Hi, I need you to take on a new research aircraft for our flying-robots group. It's a multirotor made of hinged sections. It flies as a closed ring, opens out into a straight chain in the air, then closes up again, lands, and can also stand on its edge and roll over the floor like a wheel. We'll build about three a year, for us and two partner labs. The first has to be in students' hands soon, and we'll surely change shapes between one machine and the next.

Closed, it must fit flat through our 900 mm lab doors. Flying mass is 4.1 kg. Our chargers and spares are for 22.2 V packs and for rotors that give 26 N each at full thrust, so stay with those. Two minutes of hover on a charge is enough. Ring to straight chain should take three seconds at most, and it has to land and stand level by itself as a ring. It lives indoors on a dry, flat floor, in a hall where cameras track 16 mm reflective balls, so give it three of those. Students will crash it: a damaged piece of the wheel must come off without scrapping the section behind it. The operator needs to be able to cut all motors by radio, and that can't depend on the flight software. I also want something physical to pull out before anyone touches it.

Keep parts and outside work around €7,000 a machine. Our workshop does general machining, sheet metal, welding and woodwork. Outside, we have the usual suppliers for castings, mouldings, composites, gears, printing in plastic and metal, coatings, and assembled circuit boards.

# The design

**What it has to lift and withstand**

At 4.1 kg the machine weighs 40 N. That sets three load cases. In flight a rotor pushes with 26 N, up to 336 mm from a hinge. In landing, one foot may take the whole 40 N. In rolling, the floor pushes 40 N into whichever part of the rim is lowest, and tries to fold the ring.

**Three links, not two or four**

Two rotors give 52 N, only 1.3 times the weight. Three give 78 N, or 1.9 times. A fourth link adds thrust and weight in the same proportion: at a third of 4.1 kg a link, the machine grows to 5.5 kg, and the bill grows by two more servos. Three it is, with powered hinges at two corners and the third left open.

The wheel is 800 mm across, for the 900 mm door. The hinge axes lie 550 mm apart, 318 mm from the ring's centre and inside the rim.

**One set of rotors for flying and rolling**

A driven wheel on the rim would need its own motor. Instead each rotor swivels about its link's tube, so thrust can point up, or into the ring's plane to raise and roll it. The thrust line crosses the tube's axis, so steady thrust asks almost no swivel torque.

The motor sits on a carrier that runs on two 30 × 37 × 4 mm bearings round the tube. A 3.0 N m servo hangs under it and walks round a fixed pulley by a 1:1 toothed belt. Down there its 82 g balances about two thirds of the moment of motor and propeller. The range is 160° each way. There a lug on the carrier meets one on the pulley, since the leads allow only half a turn and a torn motor lead would drop the machine.

The rotor stands 61 mm off the link's middle. At the middle, its 114.5 mm blades would strike the battery, whose face is 108 mm away, when the rotor points outward. The pads also lean the rotors along the tube, 10° on the middle link and 5° the other way on the outer two.

**Hinges that the floor tries to shut**

Thrust turned outward loads a hinge with 26 N × 0.336 m = 8.7 N m. A 4.1 N m servo on the axis would stall, and a larger one would add mass at each corner. An 85:23 spur pair gives 14.7 N m after losses, at 75°/s. For long it can hold only 2.9 N m, so the time allowed at full outward thrust has to be worked out before release. A smaller pinion would have too little steel left round its bearing.

A rolling ring is pressed shut by up to 40 N × 0.318 m = 12.7 N m. The link's own weight takes some of that off, so I allow 12 N m. The servo can't hold that for long, so a lug on one hinge half meets the side of the other when the ring is closed, and takes it.

The joint is an 8 mm pin in two flanged bearings 27.5 mm apart. Lift on an outer link loads each with 8.7 / 0.0275 = 316 N. A landing with the whole weight on one foot at the free corner, whose tip is 580 mm from its hinge, can reach 40 × 0.58 / 0.0275 = 844 N. A bearing of 8 × 16 mm is good for only 590 N, so these are 8 × 22 mm, good for 1,370 N. The halves are aluminium 6061. At servo stall the teeth carry 4.1 / 0.0115 = 357 N. The sector is 7075 and the pinion steel. The pinion has its own bearing, and a loose square drives it, so the servo sees no side load.

**A wheel that can unroll**

The rim lies outside the hinge axes, so its ends close on each other as the chain straightens. Each arc therefore has a 46 mm tongue at one end and a 50 mm slot at the other, between bevelled prongs. The price is a gap of about 90 mm in the tread at each corner of the closed ring, over which the wheel drops about 2.5 mm.

The arcs are rigid foam of 150 kg/m³. Three hollows of about 35 × 140 × 97 mm and the undercuts behind the tread take 0.25 kg out of each arc, about 0.75 kg in all, and leave a 10 mm tread behind its straight part. A glued floor closes them.

**Spines, clamps and legs**

Each link is built on a 25 × 23 mm carbon tube. At the wire slot about 260 mm³ of section modulus is left, so a landing on one foot, 40 N × 0.38 m = 15 N m, gives about 58 MPa. Stress peaks at the slot's long edges, and what the tube bears there must still come from its maker. The same tubes in aluminium would weigh about 125 g more over the three links.

Most fittings slide on from the ends and are clamped, and screws or dowels in drilled holes and notches place the main fittings. Two 14 mm carbon stays carry each arc. Four legs, two on each outer link, put the soles 154 mm below the tubes' axes.

**Power stays on its own link**

One common battery would send up to 45 A across moving hinges. Each link instead has its own 1,300 mAh pack, fuse, power board and speed controller, and only thin leads cross the hinges, in loops close to the axis. The motor leads hang in a 110 mm loop, which allows half a turn each way.

An arming line runs through a pull-out key and the receiver's fail-safe switch to all three power boards. They cut motors and servos when it opens. The hinges then swing freely, so a hook-and-loop strap, stowed round the first link's battery, ties the two legs at the open corner before anyone lifts the ring. It comes off again before the key goes in.

**Making three a year**

An injection mould would use up much of the €7,000 for nine clamps a year. Brackets, clamps, carriers and feet are sintered in PA12, with no tooling and free to change. The carriers' bearing seats are bored afterwards. The arcs are routed, which asks for rounded hollows that a cutter can reach from below and from inside. Hinge halves are milled, and pins and sleeves turned. The budget also decides the electronics: one link board and one power board serve all links, with some sockets unused, so each is set up only once.

**Putting it together and taking it apart**

The pulley sleeve is bonded to the tube first. Then come the carrier and its belt, the clamps, the hinge halves and the arc. The links join by sliding the knuckle into the fork, straight into mesh, and the pin follows. Each link gets its battery before the links are joined. The propellers go on last, with the arming key pulled out. An arc comes off with its stays after two pinch screws are loosened.

**Check against the brief**

- 900 mm door: met, 800 mm closed.
- 4.1 kg: missed. Bought parts alone are 2.1 kg without screws. I estimate 5.0 kg in all, 0.3 kg of it wire. Thrust is then 1.6 times the weight, and the landing and rolling loads above rise by over a fifth. Losing 0.9 kg would take over a quarter off all the rest. Can you accept 5.0 kg?
- 22.2 V: met. 26 N a rotor: to be tested.
- Two minutes' hover: to be tested. 1.3 Ah × 0.8 / 19 A gives 3.3 minutes, with the current an estimate.
- Three seconds to open: to be tested. 120° at 75°/s is 1.6 s without load.
- Flying as ring and chain, and rising onto the edge: not shown. Thrust and control in each position have to be worked out, then tested.
- Landing and standing as a ring: to be tested. One foot that takes the whole weight puts 844 × 5.0 / 4.1 = 1,029 N on a hinge bearing, of the 1,370 N that it's good for. The impact of a hard landing comes on top, and needs its own sum. It may land with the hinges opened 80° at most, never as a chain.
- Rolling: to be tested. I estimate that a hinge's drive must hold 2.3 N m, beside what the stop takes, and the extra mass makes it 2.3 × 5.0 / 4.1 = 2.8 N m. Gears of 83:25 would be rated for only 2.6 N m. At a fifth of the servo's stall, 85:23 gives 4.1 / 5 × 0.97 × 85 / 23 = 2.9 N m, which leaves about 5%. The estimates may be off by more, so the torque must be recalculated from weighed parts, and a stronger servo chosen if it exceeds 2.9 N m. The ring's centre of mass also lies about 15 mm off centre, which the rotors must hold.
- Three tracking balls: met, all on the middle link.
- Replaceable wheel pieces: met, two screws an arc.
- Radio cut-off and key: provided in the wiring, to be tested.
- Shapes that can change: met, no part needs a mould.
- €7,000: not costed. Sintered parts and shared boards serve it, but all parts and outside work must be quoted first.
- First machine soon: not shown, suppliers' lead times are still to be asked.

Other weak spots: the hinges have no brake, and the open corner has no latch. With the key out the hinges can crush fingers until the strap is on, and again once it's off. All this stays open: a latch, and a brake that holds without power, must be added to the model.

design.py (build123d, millimetres) builds the pieces and their assembly, and ends with product, the parts list, where each made piece names the folder of its shop programs. Its other words: bodies: what moves as one, the first standing still; joins: how the copies of a body hold; joints: a tree, each at 0 in the pose drawn; stops: copies that meet at the end of a range; couples: gears, screws, belts and cables; cables: drawn only; order: each copy with the way it comes from, and how far; show: about six seconds of the product at work; yearly: how many are made in a year; spec: the ratings, loads, sizes and flows of such a product; drives: what moves each axis; balances: it walks, flies, swims or balances. Part 1 of 3:

FILE: design.py
"""A multirotor of three hinged links whose rim arcs close to a wheel.

A link's own frame lies midway between its two corners, on the tube's axis: x runs from
the fork end of its arc to the tongue end, y points out to the rim, z is up.
Angles round the rim count from that y toward x.
"""
import math

from build123d import *


# ---------------------------------------------------------------- chain
LINK = 550                                  # hinge axis to hinge axis
CORNER = LINK / 2
APOTHEM = CORNER * math.tan(math.radians(30))   # ring centre to tube axis
CLOSED = 120                                # bend of a hinge in the closed ring
BEND = {1: 120, 2: 117}
TILT = {1: 14, 2: 5, 3: -5}
HEIGHT = 154                                # tube axis above the soles
TUBE_D, TUBE_WALL = 25, 1
TUBE_END = 242                              # a tube's end in a hinge
FREE_END_1, FREE_END_3 = 256, 230           # the two ends at the closing corner
TUBE_LENGTHS = {1: FREE_END_1 + TUBE_END, 2: 2 * TUBE_END, 3: TUBE_END + FREE_END_3}
SLIP = 0.3                                  # play of a printed bore on a tube
LOCATOR_HOLE, LOCATOR_SEAT, LOCATOR_BOSS = 3.1, 19.5, 8     # M3 screws enter the tube's wall and clock each fitting
INLET_X, OUTLET_X = -140, 169               # the wires enter the tube from below and leave it outward
TUBE_SLOT, GUARD_SLOT, GUARD_D = (26, 12), (20, 9), 30      # a narrower printed slot keeps them off the carbon's edge

# ---------------------------------------------------------------- rim
RIM_R, RIM_INNER, RIM_WIDTH, RIM_ROUND = 400, 343, 120, 30
FORK_TIP, FORK_BEVEL = -57.5, 28            # the bevel lets the chain straighten
SLOT_ROOT, SLOT_WIDTH, SLOT_ROUND = -35.5, 50, 8.5
TONGUE_ROOT, TONGUE_TIP, TONGUE_WIDTH, TONGUE_ROUND, TONGUE_BLEND = 37, 56, 46, 12, 10
CELL_R, INNER_WALL, CELL_ROUND = 382, 4, 10.5       # at 0.15 g/cm3 a solid arc is too heavy to fly, so it is hollow
CELL_STARTS, CELL_SPAN = (-33, -10, 13), 22
CELL_ROOF, CELL_CROWN, CELL_CROWN_R = 48, 53, 374   # the hollow steps in with the rounded shoulders, and leaves them 6.4 thick at least
TREAD_WALL, UNDERCUT_D, UNDERCUT_HIGH = 10, 34, 76  # behind the straight part of the tread it is undercut
FLOOR_SEAT, FLOOR_LEDGE, FLOOR_PLAY = -49, 2, 0.15
PRONG_POCKETS = (-45, 380, 100, 20, (-41, 41))      # angle, floor, length, height, middles in z; behind the brackets
TONGUE_POCKETS = (47.5, 388, 86, 34, (0,))
BRACKET_WALL, TONGUE_WALL, UPRIGHT_WALL, STRIP_R, TONGUE_CAP_R = 1.5, 2, 3, 366, 378
BRACKET_R = RIM_INNER - BRACKET_WALL
STRIP_END, UPRIGHT_FROM, UPRIGHT_TO, CAP_ROUND = -25, 30.5, 35.5, 5
STAY_D, STAY_FOOT, STAY_SOCKET_D = 14, 15, 21
FORK_STAY_X, FORK_STAY, FORK_BOSS_Y = -168, 115, 108
TONGUE_STAY_X, TONGUE_STAY, TONGUE_BOSS_Y, TONGUE_BOSS_D = 203, 90, 66, 36
BOSS_WALL, BOSS_CORE_FROM = 2, 22           # the tongue's boss is cored from the foam's side

# ---------------------------------------------------------------- printed clamps and legs
CLAMP_D, CLAMP_LENGTH, CLAMP_SCREWS = 33, 24, (-6, 6)
PINCH_Y, PINCH_HALF, PINCH_EDGE, PINCH_SLIT, PINCH_NUT, PINCH_SEAT = 20, 6, 4.5, 2.4, 4.5, 7.4
STAY_PINCH_X, STAY_PINCH_Y, STAY_PINCH_LENGTH = 13, 32, 16
STAY_SOCKET, LEG_SOCKET = 38, 34
EYE_Y, EYE_Z, EYE_D, EYE_BORE, EYE_LENGTH = 9.5, -20, 13, 9, 5      # guides the leads that cross a hinge
LEG_D, LEG_TOP, LEG_LENGTH, LEG_SOCKET_D, LEG_Y = 12, 15, 105, 18, -8
FOOT_LENGTH, FOOT_WIDTH, FOOT_THICK, FOOT_HIGH, FOOT_RECESS = 122, 19, 11, 69, 8
FOOT_SCREW_Z, FOOT_GRIP, LEG_END = 63, 17, HEIGHT - LEG_TOP - LEG_LENGTH
FITTING_X, FITTING_BACK, FITTING_FRONT, FITTING_WIDTH = -244, 30, 12, 30
FITTING_SOCKET = 32
END_CAP_D, END_CAP_LENGTH, END_CAP_LIP, END_CAP_BORE = 30, 12, 2, 20
M2_CLEAR, M25_CLEAR, M3_CLEAR, M3_HEAD, M3_NUT = 2.2, 2.7, 3.4, 6, 5.7
INSERT_D, INSERT_LENGTH = 4, 5

# ---------------------------------------------------------------- battery
PACK, PACK_LENGTH, PACK_ROUND, PACK_PLAY = 38, 95, 4, 1
PACK_X, PACK_Y = -127, 23                   # its middle in x, its inner end in y
TRAY_WALL, TRAY_LIP, TRAY_LEDGE, TRAY_EYE_Y, TRAY_EYE = 3.5, 2.5, 20, 92, 10
STRAP_WIDTH, STRAP_THICK, STRAP_Y = 22, 1.5, 60
CORNER_STRAP_WIDTH, CORNER_STRAP_Y = 16, 43         # stowed beside the battery's own strap on link 1
XT60_WIDTH, XT60_THICK, XT60_LENGTH, XT60_NOSE, XT60_POLES = 16, 8, 16, 7.5, 7.2
TRAY_TOP = PACK / 2 + PACK_PLAY + TRAY_LIP
XT60_AT = (-136, 18, TRAY_TOP + XT60_THICK / 2)
MR60_WIDTH, MR60_POLES = 20.5, 6
FUSE, FUSE_AT = (11, 18, 7), (-132, 108, TRAY_TOP)      # in the pack's red lead, on a shelf clear of the cells
BALANCE_PLUG, BALANCE_AT = (18, 8, 4), (-115, 92, PACK / 2)     # JST XH, seven poles

# ---------------------------------------------------------------- bus servo: the Dynamixel 430 pattern
SERVO_WIDTH, SERVO_LENGTH, SERVO_DEPTH, SERVO_NOSE = 28.5, 46.5, 34, 11.25
SERVO_TAIL = SERVO_LENGTH - SERVO_NOSE
HORN_D, HORN_PROUD, HORN_BOSS, HORN_CIRCLE = 20.5, 2, 8, 16
HORN_THREAD, HORN_ENGAGED = 2, 1.8          # depth of the horn's M2 threads, and how far a screw enters them
SERVO_HOLES_X, SERVO_HOLES_Z, SERVO_THREAD = (4, 28), (-13, -25), 3.5
SERVO_PORT = (20, 0, -HORN_PROUD - SERVO_DEPTH)
JST = (4, 10, 6)                            # JST EH three-pole plug, half of it sunk in its socket
CHEEK, PLUG_GRIP = 3, 0.04

# ---------------------------------------------------------------- tilt belt: HTD 3M
BELT_PITCH, BELT_LINE, BELT_BACK = 3, 0.38, 1.2
GROOVE_D, GROOVE_SUNK = 2, 0.2


def pulley_radius(teeth):
    """Radius over the tips of a pulley's teeth."""
    return teeth * BELT_PITCH / (2 * math.pi) - BELT_LINE


# ---------------------------------------------------------------- tilt unit
CARRIER_X, CARRIER_LENGTH, CARRIER_D, CARRIER_TOP = 61, 76, 46, 22
CARRIER_BOSS_D, CARRIER_BOSS, CARRIER_ROOM, CARRIER_SHOULDER = 43, 3, 41, 35
CARRIER_WINDOW, CARRIER_LUG, CARRIER_CHEEK_Z = 28, 23, -45
TILT_BEARING = (30, 37, 4)                  # 6706: bore, outside, width
SLEEVE_BORE, SLEEVE_D, SLEEVE_FLANGE_D, SLEEVE_FLANGE, SLEEVE_FLATS = 25.1, 29.98, 32.5, 2, 28
COLLAR_FLANGE, LEAD_IN, CARRIER_SEAT = 7, 0.4, 36.9
TILT_TEETH, TILT_CENTRES, TILT_BELT_X, TILT_BELT_WIDTH = 40, 67.5, 6, 6   # belt 255-3M-6
TAKE_UP = 1.5                               # each way, in the slots of the servo's screws
TUBE_PULLEY_D, TUBE_PULLEY_LENGTH, PULLEY_TRACK = 41, 28, 7
PULLEY_SCREW_X, PULLEY_SCREW_SEAT = 14, 21.5
SERVO_PULLEY_D, SERVO_PULLEY_RIM, SERVO_PULLEY_WEB, SERVO_PULLEY_RECESS = 43, 2, 8 - HORN_ENGAGED, 28
TILT_HORN_X = 14
STOP_WIDTH, STOP_REACH, STOP_ROOT = 20, 11, 8       # two lugs, each 20 degrees wide, end the swivel's travel
CARRIER_STOP, PULLEY_STOP, PULLEY_STOP_LENGTH = (23.8, 30.5), (17, 29), 10
SWIVEL = 180 - STOP_WIDTH                   # each way from upright
CARRIER_START, CARRIER_END = CARRIER_X - CARRIER_LENGTH / 2, CARRIER_X + CARRIER_LENGTH / 2
PULLEY_START, COLLAR_SCREW_X = CARRIER_START - SLEEVE_FLANGE - TUBE_PULLEY_LENGTH, CARRIER_END + COLLAR_FLANGE / 2
PHASE_PAD_X, PHASE_PAD_Z, PHASE_PAD = 92, -27, 14   # the motor's plug is tied under the carrier: the pad's end, its face and its length
CLIP_X, CLIP, CLIP_THROAT = 87, (9, 3.2), 2.2          # holds the motor's leads to the carrier's side
SADDLE_LENGTH, SADDLE_THICK, SKIRT_LENGTH, SKIRT_WALL, SKIRT_Z = 60, 3, 38, 2, -3
SADDLE_SCREWS = (50, 34)
PAD_Z, PAD_D, PAD_GRIP = 29, 37, 3
CANT = {1: -5, 2: 10, 3: -5}        # lean toward the link's fork end
MOTOR_D, MOTOR_BASE, MOTOR_HIGH, MOTOR_CIRCLE, MOTOR_SHAFT = 35, 8, 37, 19, 5
STATOR_D, STATOR_HIGH, PROP_SEAT, SHAFT_END = 28, 14, 42, 58
PROP_D, PROP_PITCH, PROP_HUB_D, PROP_HUB, PROP_BLADES = 229, 127, 15, 8, 3
BLADE = [(5, 8, 4.5), (20, 15, 2.8), (42, 23, 2.2), (68, 22, 1.8), (92, 17, 1.4), (108, 10, 1), (PROP_D / 2, 4, 0.8)]   # radius, chord, thickness
SPINNER_D, SPINNER_HIGH = 12, 15

# ---------------------------------------------------------------- hinge
PIN_D, PIN_PLAY, PIN_HEAD_D, PIN_HEAD, PIN_KEY, PIN_KEY_DEPTH = 8, 0.02, 13, 5, 5, 3.5
PIN_THREAD, PIN_RELIEF_D, PIN_RELIEF, PIN_TIP, PIN_CORE = 6, 4.6, 2, -41, (4.8, 45)
HINGE_BEARING, BEARING_FLANGE_D, BEARING_FLANGE = (8, 22, 7), 25, 1.5       # F608, in the barrel
PINION_BEARING, PINION_SEAT = (8, 16, 5), 15.985    # 688, in a seat of 16 N7
SPACER_D, SPACER_BORE, SPACER_COLLAR_D, SPACER_COLLAR = 10.5, 8.2, 21.6, 3
BARREL_D, BARREL_HALF, BARREL_SEAT, BARREL_LEAD_IN = 28, 15.6, 21.98, 0.3    # the seat is 22 N7
HINGE_Z, EAR, EAR_PLAY, EAR_BORE, EAR_BUSH = -7, 5, 0.9, 11, 6.5    # the head lies low, so that the sector runs inside the rim's slot
STACK_HALF = BARREL_HALF + BEARING_FLANGE
EAR_IN = STACK_HALF + EAR_PLAY
FORK_TOP, FORK_BOTTOM = HINGE_Z + EAR_IN + EAR, HINGE_Z - EAR_IN - EAR
BARREL_TOP, BARREL_BOTTOM = HINGE_Z + BARREL_HALF, HINGE_Z - BARREL_HALF
SPACER_OVER = 0.3                           # holds the lower bearing's flange off the barrel, so that the nut never loads the balls
SPACER_LENGTH = 2 * (STACK_HALF - HINGE_BEARING[2]) + SPACER_OVER
SOCKET_D, SOCKET_BORE, SOCKET_LUG = 30, 25.1, 14
ROOT_FROM, ROOT_TO, SOCKET_FLOOR, SOCKET_END = 31, 37, CORNER - TUBE_END, 60
SOCKET_SLIT, CROSS_SLIT_X, CROSS_SLIT, CROSS_SLIT_Z = 3, 38, 1.5, -4
SOCKET_SCREWS, SOCKET_SCREW_Z, SOCKET_SEAT = (44.5, 54.5), -17, 5
KEY_PIN, KEY_PIN_X, NOTCH = (2, 6), 35, (2.05, 3.5)         # a dowel across the socket's floor meets a notch in the tube's end
M4_THREAD, M4_CLEAR, M4_HEAD = 4, 4.5, 8
CORE_BORE, WINDOW_X, WINDOW_D, SIDE_WINDOW_D, GAP_ROUND, STOP_ROUND = 14, 21, 18, 13, 5.5, 7
BARREL_WINDOW_X, BARREL_WINDOW_D = 22.5, 15         # leaves 4 mm of wall behind the bearings
MODULE, PRESSURE_ANGLE, BACKLASH, SECTOR_TEETH, PINION_TEETH = 1, 20, 0.04, 85, 23
HINGE_RATIO, HINGE_CENTRES = SECTOR_TEETH / PINION_TEETH, MODULE * (SECTOR_TEETH + PINION_TEETH) / 2
SECTOR_START, SECTOR_SPAN = 50, 160         # from the fork's tube, toward the inside of the ring; the teeth reach past where the arcs meet
SECTOR_WIDTH, SECTOR_RIM_R, SECTOR_SPOKE, SECTOR_ROUND = 6, 36, 6, 3.5
SECTOR_MIDDLE = SECTOR_START + SECTOR_SPAN / 2
SECTOR_CIRCLE, SECTOR_SCREWS, SECTOR_DOWEL, SECTOR_DOWEL_ANGLE = 21, 3, (4, 10), 120
PINION_WIDTH, PINION_HUB_D, PINION_HIGH, PINION_SUNK, PINION_RELIEF_D, PINION_RELIEF = 6.5, 20, 10.5, 0.5, 14.5, 0.5
STUD_D, STUD_SHOULDER_D, STUD_RIB = 7.99, 10, 12
STUD_SEAT = FORK_TOP + PINION_SUNK
STUD_TOP = STUD_SEAT + PINION_BEARING[2] - 0.2
SQUARE, SQUARE_PLAY, SQUARE_ROUND, SQUARE_LENGTH, SQUARE_ENGAGED = 10, 0.06, 1, 6.7, 4
COUPLER_WEB, COUPLER_RECESS = 6 - HORN_ENGAGED, (HORN_BOSS + 0.1, HORN_PROUD + 0.5)
HINGE_HORN = (HINGE_CENTRES - CORNER, 0, FORK_TOP + PINION_HIGH - SQUARE_ENGAGED + SQUARE_LENGTH + COUPLER_WEB)
SERVO_HOLDER_X, HOLDER_CHEEK_FROM, HOLDER_CHEEK_TOP, HOLDER_SHELF, HOLDER_GAP = -200, -22, 52, -5, 0.5

# ---------------------------------------------------------------- boards
BOARD_HOLDER_X, BOARD_HOLDER_LENGTH, BOARD_HOLDER_D, BOARD_HOLDER_SCREWS = 157, 62, 31, (-15, 21)
HOLDER_PLATE, HOLDER_TOP, POST_D, POST_TOP, POST_PILOT = 2.5, 16, 5.8, 22, 1.7
HOLDER_SCREW_X, HOLDER_LUG = 140, 14
ESC, ESC_X, ESC_Z = (42, 26, 8), 155, -19    # the speed controller
TAB, TAB_END = (2.5, 8), -37                 # the motor's loop is tied to it
PCB, PCB_ROUND = 1.6, 2
LINK_BOARD, LINK_BOARD_HOLES, LINK_BOARD_HOLE = (60, 40), (53, 27), 2.4
LINK_PORTS = {"supply": (14, 15.8), "can in": (25.5, 5.4), "can out": (25.5, -5.4), "tilt": (-15, 16.5), "hinge": (15, -16.5), "throttle": (-16, -16.5)}
POWER_X, POWER_Z, POWER_HOLES, POWER_HOLES_X = 161, -33, (33, 33), -9.5     # the power board hangs face down under the holder
POWER_PORTS = {"pack": (14, -10), "controller": (25, 8.6), "supply": (-10, -20), "deck": (-16.5, 20)}
POWER_PINS = {"pack": 2.7, "controller": 3}
FLIGHT_BOARD, STACK_HOLES, STACK_HOLE = 40, 30.5, 3.2       # the 30.5 mm flight-controller pattern
FLIGHT_PORTS = {"can in": (-16, 0), "can out": (16, 0), "radio": (0, -16), "computer": (0, 16)}
DECK_X, DECK_Z, DECK_THICK, DECK_LENGTH, DECK_ROUND, DECK_PAD, DECK_WINDOW = 213, 21, 2, 42, 4, 14, 14
DECK_TOP = DECK_Z + DECK_THICK
DAMPER_D, DAMPER, STANDOFF_FLATS, STANDOFF = 7, 8, 5, 12
COMPUTER, COMPUTER_HOLES, COMPUTER_Y = (30, 65), (23, 58), 14
REGULATOR, REGULATOR_Y = (16, 26, 6), 26
ARMING_X = DECK_X + DECK_LENGTH / 2 - XT60_LENGTH
RECEIVER, RECEIVER_X, RECEIVER_Z = (50, 14, 4), -49, 14
MARKER_D, MARKER_HIGH, MARKER_BASE = 16, 13, 14
TIE_WIDTH, TIE_THICK, TIE_LOOP, TIE_X, SMALL_TIE = 3.6, 1, 3.4, (-120, 113), 2.5
BUS_WIRE, PHASE_WIRE, TAP_WIRE, BUS_LEAD, DATA_LEAD, CORE = 3.4, 2.5, 1.5, 3, 2.6, 1.1

CUT = Mode.SUBTRACT
FROM_BASE = (Align.CENTER, Align.CENTER, Align.MIN)
X, Y, Z = Vector(1, 0, 0), Vector(0, 1, 0), Vector(0, 0, 1)


# ================================================================ features that many pieces share
def rod(start, way, d, length, mode=Mode.ADD):
    """A cylinder from a point along a direction, in the piece being built."""
    with Locations(Plane(start, z_dir=way)):
        Cylinder(d / 2, length, align=FROM_BASE, mode=mode)


def bore(start, way, d, length):
    """A round hole from a point along a direction."""
    rod(start, way, d, length, CUT)


def block(xs, ys, zs, mode=Mode.ADD):
    """A box between two values of each of x, y and z."""
    with Locations((min(xs), min(ys), min(zs))):
        Box(*(abs(b - a) for a, b in (xs, ys, zs)), align=Align.MIN, mode=mode)


def both(size):
    """The two ends of a size that is centred on zero."""
    return -size / 2, size / 2


def corners(x_pitch, y_pitch):
    """Four points on a rectangle."""
    return [(x, y) for x in both(x_pitch) for y in both(y_pitch)]


def on_circle(d, count, start=0):
    """Points evenly spaced on a circle."""
    turns = [math.radians(start + 360 * k / count) for k in range(count)]
    return [(d / 2 * math.cos(t), d / 2 * math.sin(t)) for t in turns]


def on_rim(r, angle):
    """The point at a radius and an angle round the rim."""
    return Vector(r * math.sin(math.radians(angle)), r * math.cos(math.radians(angle)))


def mouth(at, way, d, size=LEAD_IN):
    """A lead-in chamfer on a bore that starts at a point."""
    with Locations(Plane(at, z_dir=way)):
        Cone(d / 2 + size, d / 2, size, align=FROM_BASE, mode=CUT)


def pinch(length, screws, middle=0, d=TUBE_D, reach=PINCH_Y):
    """Lug, slit, screw holes and nut pockets on the -y side of a printed clamp for a tube of diameter d."""
    span = [middle + x for x in both(length)]
    block(span, (-reach - PINCH_EDGE, -d / 2 - 1), both(2 * PINCH_HALF))
    block(span, (-reach - PINCH_EDGE, 0), both(PINCH_SLIT), CUT)
    for x in screws:
        bore((x, -reach, -PINCH_HALF), Z, M3_CLEAR, 2 * PINCH_HALF)
        bore((x, -reach, -PINCH_HALF), -Z, PINCH_SEAT, 2 * PINCH_HALF)
        for turn in (0, 60, 120):       # three flats make the hexagon
            with Locations(Pos(x, -reach, PINCH_NUT) * Rot(0, 0, turn)):
                Box(M3_NUT / math.sqrt(3), M3_NUT, 2 * PINCH_HALF, align=FROM_BASE, mode=CUT)


def locator(at, way, seat=LOCATOR_SEAT, bore_d=TUBE_D):
    """A boss with an insert's hole, for a screw that points at the tube's axis."""
    rod(Vector(at) + way * (bore_d / 2 + 1), way, LOCATOR_BOSS, seat - bore_d / 2 - 1)
    bore(Vector(at) + way * seat, -way, INSERT_D, INSERT_LENGTH + 0.5)
    bore(at, way, M3_CLEAR, seat)


def wire_slot(x, way, size):
    """A slot along the tube, drawn on its axis and looking out through its wall."""
    with BuildSketch(Plane((x, 0, 0), x_dir=X, z_dir=way)) as slot:
        SlotOverall(*size)
    return slot.sketch


def stay_pinch(side):
    """The frame of the pinch on a stay's socket, whose lug points along x to one side."""
    return Pos(0, STAY_PINCH_Y, 0) * Rot(0, 0, 90 * side)


def tube_bore(length, middle=0):
    """The bore for a link tube, with a lead-in at each end."""
    bore((middle - length / 2, 0, 0), X, TUBE_D + SLIP, length)
    for side in (-1, 1):
        mouth((middle + side * length / 2, 0, 0), -side * X, TUBE_D + SLIP)


def stay_clamp(side):
    """A clamp on the link tube with a socket for a leg and a slit one for a rim stay, so that the arc comes off."""
    rod((-CLAMP_LENGTH / 2, 0, 0), X, CLAMP_D, CLAMP_LENGTH)
    rod((0, 0, 0), Y, STAY_SOCKET_D, STAY_SOCKET)
    rod((0, LEG_Y, -LEG_TOP / 2), -Z, LEG_SOCKET_D, LEG_SOCKET - LEG_TOP / 2)
    rod((-EYE_LENGTH / 2, EYE_Y, EYE_Z), X, EYE_D, EYE_LENGTH)
    bore((-EYE_LENGTH / 2, EYE_Y, EYE_Z), X, EYE_BORE, EYE_LENGTH)
    pinch(CLAMP_LENGTH, CLAMP_SCREWS)
    with Locations(stay_pinch(side)):
        pinch(STAY_PINCH_LENGTH, [0], side * (STAY_SOCKET - STAY_PINCH_LENGTH / 2 - STAY_PINCH_Y), STAY_D, STAY_PINCH_X)
    tube_bore(CLAMP_LENGTH)
    bore((0, STAY_FOOT, 0), Y, STAY_D + SLIP, FORK_STAY)
    mouth((0, STAY_SOCKET, 0), -Y, STAY_D + SLIP)
    bore((0, LEG_Y, -LEG_TOP), -Z, LEG_D + SLIP, LEG_SOCKET)
    mouth((0, LEG_Y, -LEG_SOCKET), Z, LEG_D + SLIP)


def sector(inner, outer, start, end):
    """The plan of a stretch of the rim between two radii and two angles."""
    with BuildSketch() as plan:
        with BuildLine():
            for r in (inner, outer):
                ThreePointArc(on_rim(r, start), on_rim(r, (start + end) / 2), on_rim(r, end))
            for angle in (start, end):
                Line(on_rim(inner, angle), on_rim(outer, angle))
        make_face()
    return plan.sketch


def fork_sector(inner, outer, end, setback):
    """Such a stretch that begins at the fork's bevelled tip."""
    with BuildSketch() as plan:
        add(sector(inner, outer, -CLOSED / 2, end))
        with Locations(Pos(on_rim(BRACKET_R, FORK_TIP)) * Rot(0, 0, FORK_BEVEL) * Pos(setback, 0)):
            Rectangle(RIM_WIDTH, 2 * RIM_WIDTH, align=(Align.MAX, Align.CENTER), mode=CUT)
    return plan.sketch


def rim_plan():
    """The whole arc seen from above."""
    with BuildSketch() as plan:
        add(fork_sector(RIM_INNER, RIM_R, TONGUE_TIP, BRACKET_WALL))
        fillet(plan.vertices().sort_by(Axis.X)[-1], TONGUE_ROUND)
    return plan.sketch


def slot_section():
    """The fork's slot, drawn outside the rim and looking in along the radius at its root."""
    face = Plane(on_rim(RIM_R, SLOT_ROOT), x_dir=on_rim(1, SLOT_ROOT - 90), z_dir=on_rim(-1, SLOT_ROOT))
    with BuildSketch(face) as slot:
        RectangleRounded(RIM_R / 2, SLOT_WIDTH, SLOT_ROUND, align=(Align.MIN, Align.CENTER))
    return slot.sketch


def toothed(teeth):
    """The outline of a timing pulley."""
    with BuildSketch() as outline:
        Circle(pulley_radius(teeth))
        with PolarLocations(pulley_radius(teeth) - GROOVE_SUNK + GROOVE_D / 2, teeth, 180 / teeth):
            SlotOverall(2 * GROOVE_D, GROOVE_D, mode=CUT)
    return outline.sketch


def tooth_gap(teeth):
    """The gap after the tooth that stands on +x, between two involute flanks."""
    pitch, lean = MODULE * teeth / 2, math.radians(PRESSURE_ANGLE)
    base, root, beyond = pitch * math.cos(lean), pitch - 1.25 * MODULE, pitch + 1.1 * MODULE

    def flank(r, side):
        roll = math.acos(min(base / r, 1))
        half = (math.pi * MODULE / 2 + BACKLASH) / (2 * pitch) + math.tan(roll) - roll - math.tan(lean) + lean
        return r * math.cos(math.pi / teeth + side * half), r * math.sin(math.pi / teeth + side * half)
    with BuildSketch() as gap:
        with BuildLine():
            start = max(base, root + MODULE / 4)
            for side in (-1, 1):
                ThreePointArc(flank(start, side), flank(pitch, side), flank(beyond, side))
            Polyline(flank(start, -1), flank(root, -0.5), flank(root, 0.5), flank(start, 1))
            Line(flank(beyond, -1), flank(beyond, 1))
        make_face()
    return gap.sketch


def gear_outline(teeth):
    with BuildSketch() as outline:
        Circle(MODULE * (teeth + 2) / 2)
        with PolarLocations(0, teeth):
            add(tooth_gap(teeth), mode=CUT)
    return outline.sketch


def wrapped(first, second, centres):
    """The outline round two circles, the first at the origin and the second along x."""
    lean = math.degrees(math.acos((first - second) / centres))
    with BuildSketch() as outline:
        with BuildLine():
            near = CenterArc((0, 0), first, lean, 360 - 2 * lean)
            far = CenterArc((centres, 0), second, -lean, 2 * lean)
            Line(near @ 1, far @ 0)
            Line(far @ 1, near @ 0)
        make_face()
    return outline.sketch


def tapered(radius, reach, width):
    """The outline from a circle at the origin along its tangents to a flat of some width at x = reach."""
    lean = math.degrees(math.atan2(width / 2, reach) + math.acos(radius / math.hypot(reach, width / 2)))
    with BuildSketch() as outline:
        with BuildLine():
            arc = CenterArc((0, 0), radius, lean, 360 - 2 * lean)
            Polyline(arc @ 1, (reach, -width / 2), (reach, width / 2), arc @ 0)
        make_face()
    return outline.sketch


def socket_section(rib=0):
    """A hinge socket across the tube: a ring with a lug below it, and on the knuckle a rib above it, up to that height."""
    with BuildSketch(Plane((ROOT_TO, 0, 0), x_dir=-Z, z_dir=X)) as section:
        add(tapered(SOCKET_D / 2, -BARREL_BOTTOM, SOCKET_LUG))
        if rib:
            add(tapered(SOCKET_D / 2, rib, STUD_RIB), rotation=180)
    return section.sketch


def head_plan(nose_d):
    """A hinge half seen from above, from its nose to the socket."""
    with BuildSketch() as plan:
        add(tapered(nose_d / 2, ROOT_FROM, SOCKET_D))
        with Locations((ROOT_FROM, 0)):
            Rectangle(ROOT_TO - ROOT_FROM, SOCKET_D, align=(Align.MIN, Align.CENTER))
    return plan.sketch


def knuckle_plan():
    """The knuckle from above, with the lug that the fork's side meets when the ring is closed."""
    fork = Rot(0, 0, CLOSED - 180)
    root, tip = ((fork * Pos(x, SOCKET_D / 2)).position for x in (WINDOW_X, ROOT_TO))
    with BuildSketch() as plan:
        add(head_plan(BARREL_D))
        Polygon((root.X, root.Y), (tip.X, tip.Y), (ROOT_TO, tip.Y), (ROOT_TO, 0), align=None)
        fillet(plan.vertices().sort_by_distance((root + tip) / 2)[0], STOP_ROUND)
    return plan.sketch


def hinge_socket(rib=0):
    """The slit socket that clamps a hinge half on its tube, with the hole of the dowel that clocks it."""
    extrude(socket_section(rib), SOCKET_END - ROOT_TO, dir=X)
    bore((SOCKET_FLOOR, 0, 0), X, SOCKET_BORE, SOCKET_END)
    mouth((SOCKET_END, 0, 0), -X, SOCKET_BORE)
    bore((WINDOW_X, 0, 0), X, CORE_BORE, SOCKET_END)
    bore((KEY_PIN_X, 0, 0), Z, KEY_PIN[0], SOCKET_D)
    block((CROSS_SLIT_X, CROSS_SLIT_X + CROSS_SLIT), both(SOCKET_D), (BARREL_BOTTOM, CROSS_SLIT_Z), CUT)
    slit_end = CROSS_SLIT_X + SOCKET_SLIT / 2
    block((slit_end, SOCKET_END), both(SOCKET_SLIT), (BARREL_BOTTOM, 0), CUT)
    bore((slit_end, 0, 0), -Z, SOCKET_SLIT, -BARREL_BOTTOM)
    for x in SOCKET_SCREWS:
        bore((x, SOCKET_SEAT, SOCKET_SCREW_Z), Y, M4_HEAD, SOCKET_D)
        bore((x, 0, SOCKET_SCREW_Z), Y, M4_CLEAR, SOCKET_D)
        bore((x, 0, SOCKET_SCREW_Z), -Y, M4_THREAD, SOCKET_D)


def turned(points):
    """Half the section of a round piece, as (radius, z) corners."""
    with BuildSketch(Plane.XZ) as section:
        Polygon(*points, align=None)
    return section.sketch


# ================================================================ rim
def rim_section():
    """Across the rim, with room to trim its inner face."""
    with BuildSketch(Plane.XZ) as section:
        with Locations((BRACKET_R, 0)):
            Rectangle(RIM_R - BRACKET_R, RIM_WIDTH, align=(Align.MIN, Align.CENTER))
        fillet(section.vertices().group_by(Axis.X)[-1], RIM_ROUND)
    return section.sketch


def cell_plan(start, end, outer=CELL_R, inset=0):
    """A hollow in the arc between two angles."""
    margin = math.degrees(inset / RIM_R)
    with BuildSketch() as plan:
        add(sector(RIM_INNER + INNER_WALL + inset, outer - inset, start + margin, end - margin))
        fillet(plan.vertices(), CELL_ROUND)
    return plan.sketch


def floor_plan(inset=0):
    """The opening under all the hollows."""
    return cell_plan(CELL_STARTS[0], CELL_STARTS[-1] + CELL_SPAN, CELL_R + FLOOR_LEDGE, inset)


def undercut_path(start):
    """Radius and end angles of the middle of the undercut in one hollow."""
    r = RIM_R - TREAD_WALL - UNDERCUT_D / 2
    margin = math.degrees((UNDERCUT_D / 2 + 1) / r)
    return r, start + margin, start + CELL_SPAN - margin


def tongue_step(side):
    """What is taken off one side of the tongue, with the blend at its root; drawn inside the arc and looking out along that radius."""
    root = Plane(on_rim(CELL_R - RIM_WIDTH, TONGUE_ROOT), x_dir=on_rim(1, TONGUE_ROOT + 90), z_dir=on_rim(1, TONGUE_ROOT))
    with BuildSketch(root) as step:
        with Locations((0, side * (TONGUE_WIDTH + RIM_WIDTH) / 2)):
            RectangleRounded(RIM_R / 2, RIM_WIDTH, TONGUE_BLEND, align=(Align.MIN, Align.CENTER))
    return step.sketch


def pocket_floor(angle, floor, length, high, z):
    """The floor of a pocket in the arc's inner face, looking in along the radius."""
    with BuildSketch(Plane(on_rim(floor, angle) + z * Z, x_dir=on_rim(1, angle - 90), z_dir=on_rim(-1, angle))) as pocket:
        RectangleRounded(length, high, SLOT_ROUND)
    return pocket.sketch


def make_rim_arc():
    """A third of the wheel, in rigid foam, about the ring's centre; hollowed from below, and at its ends from inside."""
    with BuildPart() as arc:
        revolve(rim_section(), Axis.Z, 180)
        with BuildSketch(mode=Mode.PRIVATE) as ends:
            add(sector(BRACKET_R - 1, RIM_R + 1, -90, 90))
            add(fork_sector(RIM_INNER, RIM_R + 1, TONGUE_TIP, BRACKET_WALL), mode=CUT)
        extrude(ends.sketch, RIM_WIDTH, both=True, mode=CUT)
        extrude(slot_section(), RIM_WIDTH, mode=CUT)
        for side in (-1, 1):
            extrude(tongue_step(side), 2 * RIM_WIDTH, mode=CUT)
        fillet(arc.edges().filter_by(Axis.Z).sort_by(Axis.X)[-1], TONGUE_ROUND)
        extrude(Pos(0, 0, FLOOR_SEAT) * floor_plan(), RIM_WIDTH, dir=-Z, mode=CUT)
        for start in CELL_STARTS:
            end = start + CELL_SPAN
            extrude(Pos(0, 0, CELL_ROOF) * cell_plan(start, end), CELL_ROOF - FLOOR_SEAT, dir=-Z, mode=CUT)
            extrude(Pos(0, 0, CELL_CROWN) * cell_plan(start, end, CELL_CROWN_R), CELL_CROWN - CELL_ROOF, dir=-Z, mode=CUT)
            r, first, last = undercut_path(start)
            with BuildSketch():
                SlotArc(Edge.make_three_point_arc(*(on_rim(r, angle) for angle in (first, (first + last) / 2, last))), UNDERCUT_D)
            extrude(amount=UNDERCUT_HIGH / 2, both=True, mode=CUT)
        for *sizes, middles in (PRONG_POCKETS, TONGUE_POCKETS):
            for z in middles:
                extrude(pocket_floor(*sizes, z), RIM_R - BRACKET_R, mode=CUT)
    return arc.part


def make_rim_floor():
    """Closes the arc's hollows from below, flush with its underside"""
    with BuildPart() as floor:
        extrude(Pos(0, 0, FLOOR_SEAT) * floor_plan(FLOOR_PLAY), RIM_WIDTH / 2, dir=-Z)
        revolve(rim_section(), Axis.Z, 180, mode=Mode.INTERSECT)
    return floor.part


def make_fork_bracket():
    """Lines the fork end of an arc, and takes its stay."""
    with BuildPart() as bracket:
        with BuildSketch() as strip:
            add(fork_sector(BRACKET_R, STRIP_R, STRIP_END, 0))
            fillet(strip.vertices().sort_by(Axis.Y)[-1], CAP_ROUND)
        extrude(amount=RIM_WIDTH / 2 + BRACKET_WALL, both=True)
        socket = (FORK_STAY_X, APOTHEM + FORK_BOSS_Y, 0)
        rod(socket, Y, STAY_SOCKET_D, STAY_SOCKET + STAY_SOCKET_D)
        extrude(fork_sector(RIM_INNER, RIM_R, 0, BRACKET_WALL), RIM_WIDTH / 2, both=True, mode=CUT)
        extrude(slot_section(), RIM_WIDTH, mode=CUT)
        bore(socket, Y, STAY_D + SLIP, STAY_FOOT + FORK_STAY - FORK_BOSS_Y)
        mouth(socket, Y, STAY_D + SLIP)
    return bracket.part


def make_tongue_bracket():
    """Lines the tongue, grips the arc's full width by an upright, and takes its stay."""
    tip = TONGUE_TIP + math.degrees(UPRIGHT_WALL / RIM_INNER)
    socket = (TONGUE_STAY_X, APOTHEM + TONGUE_BOSS_Y, 0)
    with BuildPart() as bracket:
        extrude(sector(RIM_INNER - TONGUE_WALL, TONGUE_CAP_R, UPRIGHT_FROM, tip), TONGUE_WIDTH / 2, both=True)
        with BuildSketch() as upright:
            add(sector(RIM_INNER - TONGUE_WALL, STRIP_R, UPRIGHT_FROM, UPRIGHT_TO))
            fillet(upright.vertices().sort_by_distance((0, 0, 0))[2:], CAP_ROUND)
        extrude(amount=RIM_WIDTH / 2 + UPRIGHT_WALL, both=True)
        with Locations(Plane(socket, z_dir=Y)):
            Cone(STAY_SOCKET_D / 2, TONGUE_BOSS_D / 2, TONGUE_BOSS_Y, align=FROM_BASE)
        inner, flare = STAY_D / 2 + BOSS_WALL, (TONGUE_BOSS_D - STAY_SOCKET_D) / 2 / TONGUE_BOSS_Y
        core = [(inner, TONGUE_BOSS_Y), (inner, BOSS_CORE_FROM), *((STAY_SOCKET_D / 2 + flare * y - BOSS_WALL, y) for y in (BOSS_CORE_FROM, TONGUE_BOSS_Y))]
        revolve(Plane(socket, z_dir=Y).location * turned(core), Axis(socket, Y), mode=CUT)
        extrude(sector(RIM_INNER, RIM_R, 0, TONGUE_TIP), RIM_WIDTH / 2, both=True, mode=CUT)
        bore(socket, Y, STAY_D + SLIP, STAY_FOOT + TONGUE_STAY - TONGUE_BOSS_Y)
        mouth(socket, Y, STAY_D + SLIP)
    return bracket.part


# ================================================================ printed fittings on the tubes
def make_battery_clamp():
    """The stay clamp at the fork end, with the battery's tray, shelves for its plug and its fuse, and the guard of the tube's inlet."""
    back = PACK_X - PACK / 2 - FORK_STAY_X
    plate, ledge = (back - TRAY_WALL, back), (back - TRAY_WALL, back + TRAY_LEDGE)
    inner, outer, low = PACK_Y - PACK_PLAY, PACK_Y + PACK_LENGTH + PACK_PLAY, -PACK / 2 - TRAY_LIP
    inlet = INLET_X - FORK_STAY_X
    guard = inlet + TUBE_SLOT[0] / 2 + 2
    with BuildPart() as clamp:
        block(plate, (inner, outer), both(PACK))
        fillet(clamp.edges().filter_by(Axis.Y).group_by(Axis.X)[0], STRAP_THICK)
        rod((0, 0, 0), X, GUARD_D, guard)
        block((0, guard), both(GUARD_D), (-TUBE_D / 4, GUARD_D), CUT)
        bore((0, 0, 0), X, TUBE_D + SLIP, guard)
        extrude(wire_slot(inlet, -Z, GUARD_SLOT), GUARD_D, mode=CUT)
        for end, way in ((inner, -1), (outer, 1)):
            block(ledge, (end, end + way * TRAY_LIP), (low, TRAY_TOP))                   # end stop
            block(ledge, (end, end - way * TRAY_LEDGE), (low, -PACK / 2))                # ledge
            block(plate, (end, end - way * TRAY_LEDGE), (low, 0))
        shelf = (XT60_AT[1], XT60_AT[1] + XT60_LENGTH)
        block(ledge, shelf, (PACK / 2 + PACK_PLAY, TRAY_TOP))
        block(plate, shelf, (0, XT60_AT[2]))
        block(ledge, (outer - TRAY_LEDGE, outer), (PACK / 2 + PACK_PLAY, TRAY_TOP))
        block(plate, (outer - TRAY_LEDGE, outer), (0, TRAY_TOP))
        block((0, back - 1), (PACK_Y - TRAY_LIP, STAY_SOCKET - 2), both(STAY_D))           # web to the socket
        rod((0, TRAY_EYE_Y, 0), Y, STAY_SOCKET_D - 2, TRAY_EYE)
        block((0, back - 1), (TRAY_EYE_Y, TRAY_EYE_Y + TRAY_EYE), both(TRAY_EYE))
        stay_clamp(-1)
        locator((0, 0, 0), Z)
    return clamp.part


def make_tongue_clamp():
    """The stay clamp at the tongue end, with a pad for a deck; the deck's two screws go on into the tube's wall."""
    with BuildPart() as clamp:
        block(both(CLAMP_LENGTH), both(DECK_PAD), (0, DECK_Z))
        stay_clamp(1)
        for x in CLAMP_SCREWS:
            bore((x, 0, DECK_Z), -Z, INSERT_D, INSERT_LENGTH + 1)
            bore((x, 0, 0), Z, M3_CLEAR, DECK_Z)
    return clamp.part


def make_end_fitting():
    """Clamps on the free end of link 1, which it leaves open, and carries a leg."""
    length, middle = FITTING_BACK + FITTING_FRONT, (FITTING_FRONT - FITTING_BACK) / 2
    tube_end = -FREE_END_1 - FITTING_X
    with BuildPart() as fitting:
        block((-FITTING_BACK, FITTING_FRONT), both(FITTING_WIDTH), (0, PINCH_Y + PINCH_EDGE))
        fillet(fitting.edges().filter_by(Axis.X).group_by(Axis.Z)[-1], 2)
        rod((-FITTING_BACK, 0, 0), X, CLAMP_D, length)
        rod((0, 0, 0), -Z, LEG_SOCKET_D, FITTING_SOCKET)
        with Locations(Rot(-90, 0, 0)):
            pinch(length, CLAMP_SCREWS, middle)
        bore((tube_end, 0, 0), X, TUBE_D + SLIP, length)
        mouth((FITTING_FRONT, 0, 0), -X, TUBE_D + SLIP)
        bore((-FITTING_BACK, 0, 0), X, TUBE_D - 2 * TUBE_WALL, length)
        mouth((-FITTING_BACK, 0, 0), X, TUBE_D - 2 * TUBE_WALL, 1)
        locator((0, 0, 0), -Y)
        bore((0, 0, -LEG_TOP), -Z, LEG_D + SLIP, FITTING_SOCKET)
        mouth((0, 0, -FITTING_SOCKET), Z, LEG_D + SLIP)
    return fitting.part


def make_end_cap():
    """Guards the free end of link 3."""
    with BuildPart() as cap:
        rod((END_CAP_LIP - END_CAP_LENGTH, 0, 0), X, END_CAP_D, END_CAP_LENGTH)
        fillet(cap.edges().filter_by(GeomType.CIRCLE).sort_by(Axis.X)[-1], 1.5)
        bore((0, 0, 0), -X, TUBE_D + SLIP, END_CAP_LENGTH)
        mouth((END_CAP_LIP - END_CAP_LENGTH, 0, 0), X, TUBE_D + SLIP)
        bore((0, 0, 0), X, END_CAP_BORE, END_CAP_LIP)
        mouth((END_CAP_LIP, 0, 0), -X, END_CAP_BORE, 0.8)
    return cap.part


def make_foot():
    """A T-foot, standing on z = 0."""
    recess = (FOOT_LENGTH - LEG_SOCKET_D) / 2 - 6
    with BuildPart() as foot:
        with BuildSketch():
            SlotOverall(FOOT_LENGTH, FOOT_WIDTH)
        extrude(amount=FOOT_THICK)
        fillet(foot.edges().group_by(Axis.Z)[0] + foot.edges().group_by(Axis.Z)[-1], 1.5)
        with BuildSketch(Plane.XY.offset(FOOT_THICK)):
            with GridLocations(LEG_SOCKET_D + recess + 4, 0, 2, 1):
                SlotOverall(recess, FOOT_WIDTH - 7)
        extrude(amount=-FOOT_RECESS, mode=CUT)
        rod((0, 0, FOOT_THICK / 2), Z, LEG_SOCKET_D, FOOT_HIGH - FOOT_THICK / 2)
        chamfer(foot.edges().sort_by(Axis.Z)[-1], 1)
        bore((0, 0, LEG_END), Z, LEG_D + SLIP, FOOT_HIGH)
        mouth((0, 0, FOOT_HIGH), -Z, LEG_D + SLIP)
        bore((0, 0, 0), Z, LEG_D - 2 * TUBE_WALL, LEG_END)
        bore((-LEG_SOCKET_D, 0, FOOT_SCREW_Z), X, M2_CLEAR, 2 * LEG_SOCKET_D)
        for side in (-1, 1):
            bore((side * FOOT_GRIP / 2, 0, FOOT_SCREW_Z), side * X, M3_HEAD, LEG_SOCKET_D)
    return foot.part


def make_board_holder():
    """Carries the link board above the tube, the speed controller in a channel below it."""
    span, channel = both(BOARD_HOLDER_LENGTH), ESC[1] + 2 * SLIP
    floor, esc_end = ESC_Z - ESC[2] - HOLDER_PLATE, ESC_X + ESC[0] / 2 - BOARD_HOLDER_X
    tab = (span[0], span[0] + TAB[0])
    with BuildPart() as holder:
        block(span, both(channel + 2 * HOLDER_PLATE), (floor, ESC_Z + HOLDER_PLATE))
        fillet(holder.edges().filter_by(Axis.X), 2)
        block(span, both(channel), (ESC_Z - ESC[2] - SLIP, ESC_Z), CUT)
        block((tab[1], span[1]), both(channel - 2 * HOLDER_PLATE), (ESC_Z, floor), CUT)
        block((esc_end, span[1]), both(channel), (ESC_Z, floor), CUT)
        block(tab, both(TAB[1]), (floor, TAB_END))
        block(tab, both(TAB[1] + 2 * TIE_THICK), (TAB_END + 2, TAB_END))
        block(span, both(DECK_PAD), (ESC_Z + 1, HOLDER_TOP))
        block(span, both(CLAMP_D), (HOLDER_TOP - HOLDER_PLATE, HOLDER_TOP))
        rod((span[0], 0, 0), X, BOARD_HOLDER_D, BOARD_HOLDER_LENGTH)
        for x, y in corners(*LINK_BOARD_HOLES):
            rod((x, y, HOLDER_TOP - 1), Z, POST_D, POST_TOP - HOLDER_TOP + 1)
            bore((x, y, POST_TOP), -Z, POST_PILOT, POST_TOP - HOLDER_TOP)
        for x, y in corners(*POWER_HOLES):
            foot = (x + POWER_HOLES_X + POWER_X - BOARD_HOLDER_X, y, POWER_Z)
            rod(foot, Z, POST_D, ESC_Z - POWER_Z)
            bore(foot, Z, POST_PILOT, POST_TOP - HOLDER_TOP)
        for x in BOARD_HOLDER_SCREWS:
            pinch(HOLDER_LUG, [x], x)
        block(span, (-BOARD_HOLDER_D, 0), both(PINCH_SLIT), CUT)
        tube_bore(BOARD_HOLDER_LENGTH)
        locator((HOLDER_SCREW_X - BOARD_HOLDER_X, 0, 0), Y)
        extrude(wire_slot(OUTLET_X - BOARD_HOLDER_X, Y, GUARD_SLOT), BOARD_HOLDER_D, mode=CUT)
    return holder.part


def make_servo_holder():
    """Holds the hinge servo between two cheeks. The coupler's square centres it on the pinion before it is drawn shut,
    and it bears the servo's torque by its length on the tube, not by friction."""
    end, seat = CLAMP_LENGTH / 2, HINGE_HORN[2] + HORN_PROUD
    nose = SOCKET_END + HOLDER_GAP - CORNER - SERVO_HOLDER_X
    with BuildPart() as holder:
        with BuildSketch(Plane.XZ) as side:
            Polygon((-end, CLAMP_D / 2 - 2), (end, CLAMP_D / 2 - 2), (end, HOLDER_CHEEK_TOP), (HOLDER_CHEEK_FROM, HOLDER_CHEEK_TOP),
                    (HOLDER_CHEEK_FROM, seat), align=None)
            fillet(side.vertices().group_by(Axis.Y)[-1], 3)
        extrude(amount=SERVO_WIDTH / 2 + CHEEK, both=True)
        block((HOLDER_CHEEK_FROM, end), both(SERVO_WIDTH), (seat, HOLDER_CHEEK_TOP), CUT)
        block((HOLDER_SHELF + CHEEK, end), both(SERVO_WIDTH), (CLAMP_D / 2 + 1, seat - CHEEK), CUT)
        block((-end, end), both(SERVO_WIDTH), (0, CLAMP_D / 2 - 1))
        rod((nose, 0, 0), X, CLAMP_D, end - nose)
        block((HOLDER_CHEEK_FROM, HOLDER_SHELF), both(SERVO_WIDTH), (SOCKET_D / 2, seat), CUT)
        pinch(end - nose, CLAMP_SCREWS, (end + nose) / 2)
        tube_bore(end - nose, (end + nose) / 2)
        for x in SERVO_HOLES_X:
            bore((HINGE_HORN[0] + x - SERVO_HOLDER_X, -CLAMP_D, HINGE_HORN[2] - SERVO_HOLES_Z[0]), Y, M25_CLEAR, 2 * CLAMP_D)
    return holder.part


def make_receiver_saddle():
    """Gives the radio receiver a flat seat on the tube."""
    with BuildPart() as saddle:
        block(both(RECEIVER[0]), both(RECEIVER[1]), (TUBE_D / 3, RECEIVER_Z))
        bore((-RECEIVER[0] / 2, 0, 0), X, TUBE_D + 0.1, RECEIVER[0])
    return saddle.part

# ================================================================ tilt unit
def make_carrier():
    """Turns about the tube on two bearings, with the motor above and its servo below.
    The servo slides in slots, and is screwed fast while 30 N pull it down: 15 N in each span of the belt."""
    end = CARRIER_LENGTH / 2
    body, lug = end - CARRIER_BOSS, (-end, CARRIER_LUG - end)
    servo_seat = SERVO_TAIL - TILT_CENTRES + TAKE_UP
    pad, clip = (PHASE_PAD_X - CARRIER_X - PHASE_PAD, PHASE_PAD_X - CARRIER_X), CLIP_X - CARRIER_X
    with BuildPart() as carrier:
        rod((-body, 0, 0), X, CARRIER_D, 2 * body)
        fillet(carrier.edges().filter_by(GeomType.CIRCLE), 1.2)
        rod((-end, 0, 0), X, CARRIER_BOSS_D, CARRIER_LENGTH)
        block(both(SADDLE_LENGTH), both(CARRIER_D), (0, CARRIER_TOP))
        block(lug, both(SERVO_WIDTH + 2 * CHEEK), (CARRIER_CHEEK_Z, 0))
        fillet(carrier.edges().filter_by(Axis.Y).group_by(Axis.Z)[0], 3)
        block(lug, both(SERVO_WIDTH), (CARRIER_CHEEK_Z, servo_seat), CUT)
        block(lug, both(SERVO_WIDTH - CHEEK), (servo_seat + CHEEK, -CARRIER_D / 2 - 1), CUT)
        block(pad, both(MR60_WIDTH), (PHASE_PAD_Z, 0))
        block([sum(pad) / 2 + x for x in both(SMALL_TIE + 1)], both(MR60_WIDTH), (PHASE_PAD_Z + 2, -CARRIER_D / 2 - SLIP), CUT)
        block([clip + x for x in both(CLIP[0] + 4)], (-CARRIER_D / 2 - CLIP[1] - 2, 0), (-CHEEK, CHEEK))
        block([clip + x for x in both(CLIP[0])], (-CARRIER_D / 2 - CLIP[1], -CARRIER_D / 2 - 0.2), (-CHEEK, CHEEK), CUT)
        block((clip, end), (-CARRIER_D / 2 - CLIP_THROAT, -CARRIER_D / 2 - 0.2), (-CHEEK, CHEEK), CUT)
        bore((-end, 0, 0), X, CARRIER_SHOULDER, CARRIER_LENGTH)
        room = end - TILT_BEARING[2] - CHEEK
        bore((-room, 0, 0), X, CARRIER_ROOM, 2 * room)
        block(both(CARRIER_WINDOW), both(CARRIER_WINDOW), (0, CARRIER_D), CUT)
        block(both(SADDLE_LENGTH + 2 * SLIP), both(CARRIER_D), (CARRIER_TOP, CARRIER_D), CUT)
        for side in (-1, 1):
            bore((side * end, 0, 0), -side * X, CARRIER_SEAT, TILT_BEARING[2])
            mouth((side * end, 0, 0), -side * X, CARRIER_SEAT)
        for x, y in corners(*SADDLE_SCREWS):
            bore((x, y, CARRIER_TOP), -Z, INSERT_D, INSERT_LENGTH + 1)
        with BuildSketch(Plane.XZ):
            with Locations([(TILT_HORN_X - z - CARRIER_X, SERVO_HOLES_X[1] - TILT_CENTRES) for z in SERVO_HOLES_Z]):
                SlotCenterToCenter(2 * TAKE_UP, M25_CLEAR, rotation=90)
        extrude(amount=CARRIER_D, both=True, mode=CUT)
        stop = Location(Plane((-end - STOP_REACH, 0, 0), x_dir=Y, z_dir=X))      # the lug that meets the tube pulley's
        extrude(stop * sector(*CARRIER_STOP, 180 - STOP_WIDTH / 2, 180 + STOP_WIDTH / 2), STOP_REACH + STOP_ROOT, dir=X)
    return carrier.part


def motor_saddle(cant):
    """Sits astride the carrier; its slanted pad has the motor's 19 mm bolt circle."""
    inside = CARRIER_D + 2 * SLIP
    top = CARRIER_TOP + SADDLE_THICK
    with BuildPart() as saddle:
        block(both(SKIRT_LENGTH), both(inside + 2 * SKIRT_WALL), (SKIRT_Z, top))
        fillet(saddle.edges().filter_by(Axis.X).group_by(Axis.Z)[-1], SKIRT_WALL)
        fillet(saddle.edges().filter_by(Axis.Y).group_by(Axis.Z)[0], 6)
        with BuildSketch(Plane.XY.offset(CARRIER_TOP)):
            RectangleRounded(SADDLE_LENGTH, CARRIER_D, 4)
        extrude(amount=SADDLE_THICK)
        with Locations(Pos(0, 0, PAD_Z) * Rot(0, -cant, 0)):
            rod((0, 0, 0), -Z, PAD_D, PAD_Z - CARRIER_TOP + 1)
            bore((0, 0, 0), -Z, 9, PAD_Z)
            for x, y in on_circle(MOTOR_CIRCLE, 4, 45):
                bore((x, y, 0), -Z, M3_CLEAR, PAD_Z)
                bore((x, y, -PAD_GRIP), -Z, M3_HEAD, PAD_Z)
        block(both(SADDLE_LENGTH), both(inside), (SKIRT_Z, CARRIER_TOP), CUT)
        for x, y in corners(*SADDLE_SCREWS):
            bore((x, y, CARRIER_TOP), Z, M3_CLEAR, SADDLE_THICK)
    return saddle.part


def make_middle_saddle():
    return motor_saddle(CANT[2])


def make_outer_saddle():
    return motor_saddle(CANT[1])


def make_tube_pulley():
    """The wheel that the tilt servo walks round; two flats key it to its sleeve.
    One screw pins it through the sleeve to the tube, and a set screw on a flat takes up its play.
    Its lug stops the carrier's before the motor's leads run out."""
    track = TILT_BELT_X - PULLEY_START
    with BuildPart() as pulley:
        Cylinder(TUBE_PULLEY_D / 2, TUBE_PULLEY_LENGTH, align=FROM_BASE)
        fillet(pulley.edges().filter_by(GeomType.CIRCLE), 2.5)
        bore((0, 0, track - PULLEY_TRACK / 2), Z, TUBE_PULLEY_D, PULLEY_TRACK)
        extrude(Pos(0, 0, track - PULLEY_TRACK / 2) * toothed(TILT_TEETH), PULLEY_TRACK)
        extrude(Pos(0, 0, TUBE_PULLEY_LENGTH - PULLEY_STOP_LENGTH) * sector(*PULLEY_STOP, *both(STOP_WIDTH)), PULLEY_STOP_LENGTH, dir=Z)
        for way in (X, -Y):
            locator((0, 0, PULLEY_SCREW_X - PULLEY_START), way, PULLEY_SCREW_SEAT, SLEEVE_D)
        with BuildSketch():
            Circle((SLEEVE_D + SLIP) / 2)
            Rectangle(TUBE_PULLEY_D, SLEEVE_FLATS + SLIP, mode=Mode.INTERSECT)
        extrude(amount=TUBE_PULLEY_LENGTH, mode=CUT)
    return pulley.part


def make_servo_pulley():
    """The tilt servo's wheel; z = 0 lies on the horn. With one flange, it slides into the belt."""
    track = TILT_HORN_X - TILT_BELT_X - PULLEY_TRACK / 2
    with BuildPart() as pulley:
        Cylinder(HORN_D / 2, track, align=FROM_BASE)
        extrude(Pos(0, 0, track - SERVO_PULLEY_RIM) * toothed(TILT_TEETH), PULLEY_TRACK + SERVO_PULLEY_RIM)
        rod((0, 0, track + PULLEY_TRACK), Z, SERVO_PULLEY_D, SERVO_PULLEY_RIM)
        bore((0, 0, SERVO_PULLEY_WEB), Z, SERVO_PULLEY_RECESS, TILT_HORN_X)
        bore((0, 0, 0), Z, HORN_BOSS + SLIP, SERVO_PULLEY_WEB)
        for x, y in on_circle(HORN_CIRCLE, 4):
            bore((x, y, 0), Z, M2_CLEAR, SERVO_PULLEY_WEB)
    return pulley.part


def sleeve_outline(flange, hub):
    """A sleeve's outside as (radius, z), from the bearing's end down; the flange's face is z = 0."""
    r, big, seat = SLEEVE_D / 2, SLEEVE_FLANGE_D / 2, TILT_BEARING[2]
    points = [(r - LEAD_IN, seat), (r, seat - LEAD_IN), (r, 0), (big, 0)]
    if not hub:
        return points + [(big, LEAD_IN - flange), (big - LEAD_IN, -flange)]
    return points + [(big, -flange), (r, -flange), (r, LEAD_IN - flange - hub), (r - LEAD_IN, -flange - hub)]


def sleeve_section(flange, hub):
    points, r = sleeve_outline(flange, hub), SLEEVE_BORE / 2
    top, bottom = points[0][1], points[-1][1]
    return turned(points + [(r + LEAD_IN, bottom), (r, bottom + LEAD_IN), (r, top - LEAD_IN), (r + LEAD_IN, top)])


def make_pulley_sleeve():
    """Bonded on the tube, where the pulley's screw places it: seats one bearing of the carrier and the tube pulley."""
    with BuildPart() as sleeve:
        revolve(sleeve_section(SLEEVE_FLANGE, TUBE_PULLEY_LENGTH), Axis.Z)
        for side in (-1, 1):
            block(both(SLEEVE_D), (side * SLEEVE_FLATS / 2, side * SLEEVE_D), (-SLEEVE_FLANGE, -SLEEVE_FLANGE - TUBE_PULLEY_LENGTH), CUT)
        bore((0, 0, PULLEY_SCREW_X - CARRIER_START), X, LOCATOR_HOLE, SLEEVE_D)
    return sleeve.part


def make_bearing_collar():
    """Seats the carrier's other bearing. One screw pins it to the tube; without it the carrier slides off."""
    with BuildPart() as collar:
        revolve(sleeve_section(COLLAR_FLANGE, 0), Axis.Z)
        bore((0, 0, -COLLAR_FLANGE / 2), X, 3, SLEEVE_D)
    return collar.part


# ================================================================ hinge
def sector_screws():
    return on_circle(SECTOR_CIRCLE, SECTOR_SCREWS, 60)


def sector_dowel():
    return on_circle(SECTOR_CIRCLE, 1, SECTOR_DOWEL_ANGLE)[0]


def fork_gap(wider=0):
    """The gap between the ears, seen from the side on which the knuckle comes in."""
    with BuildSketch(Plane.XZ.offset(-SOCKET_D / 2)) as gap:
        with Locations((0, HINGE_Z)):
            RectangleRounded(2 * (ROOT_FROM + wider), 2 * (EAR_IN + wider), GAP_ROUND + wider)
    return gap.sketch


def make_hinge_fork():
    """The hinge half on a tongue end: the upper ear carries the sector, the lower one a sliding bush."""
    with BuildPart() as fork:
        extrude(Pos(0, 0, FORK_BOTTOM) * head_plan(SOCKET_D), FORK_TOP - FORK_BOTTOM, dir=Z)
        extrude(fork_gap(), SOCKET_D, mode=CUT)
        extrude(fork_gap(LEAD_IN), LEAD_IN, taper=45, mode=CUT)
        hinge_socket()
        bore((0, 0, FORK_BOTTOM), Z, EAR_BORE, FORK_TOP - FORK_BOTTOM)
        mouth((0, 0, FORK_TOP), -Z, EAR_BORE)
        mouth((0, 0, FORK_BOTTOM), Z, EAR_BORE)
        bore((WINDOW_X, 0, FORK_BOTTOM), Z, WINDOW_D, FORK_TOP - FORK_BOTTOM)
        for x, y in sector_screws():
            bore((x, y, FORK_TOP), -Z, 3, EAR)
        bore((*sector_dowel(), FORK_TOP), -Z, SECTOR_DOWEL[0], EAR)
    return fork.part
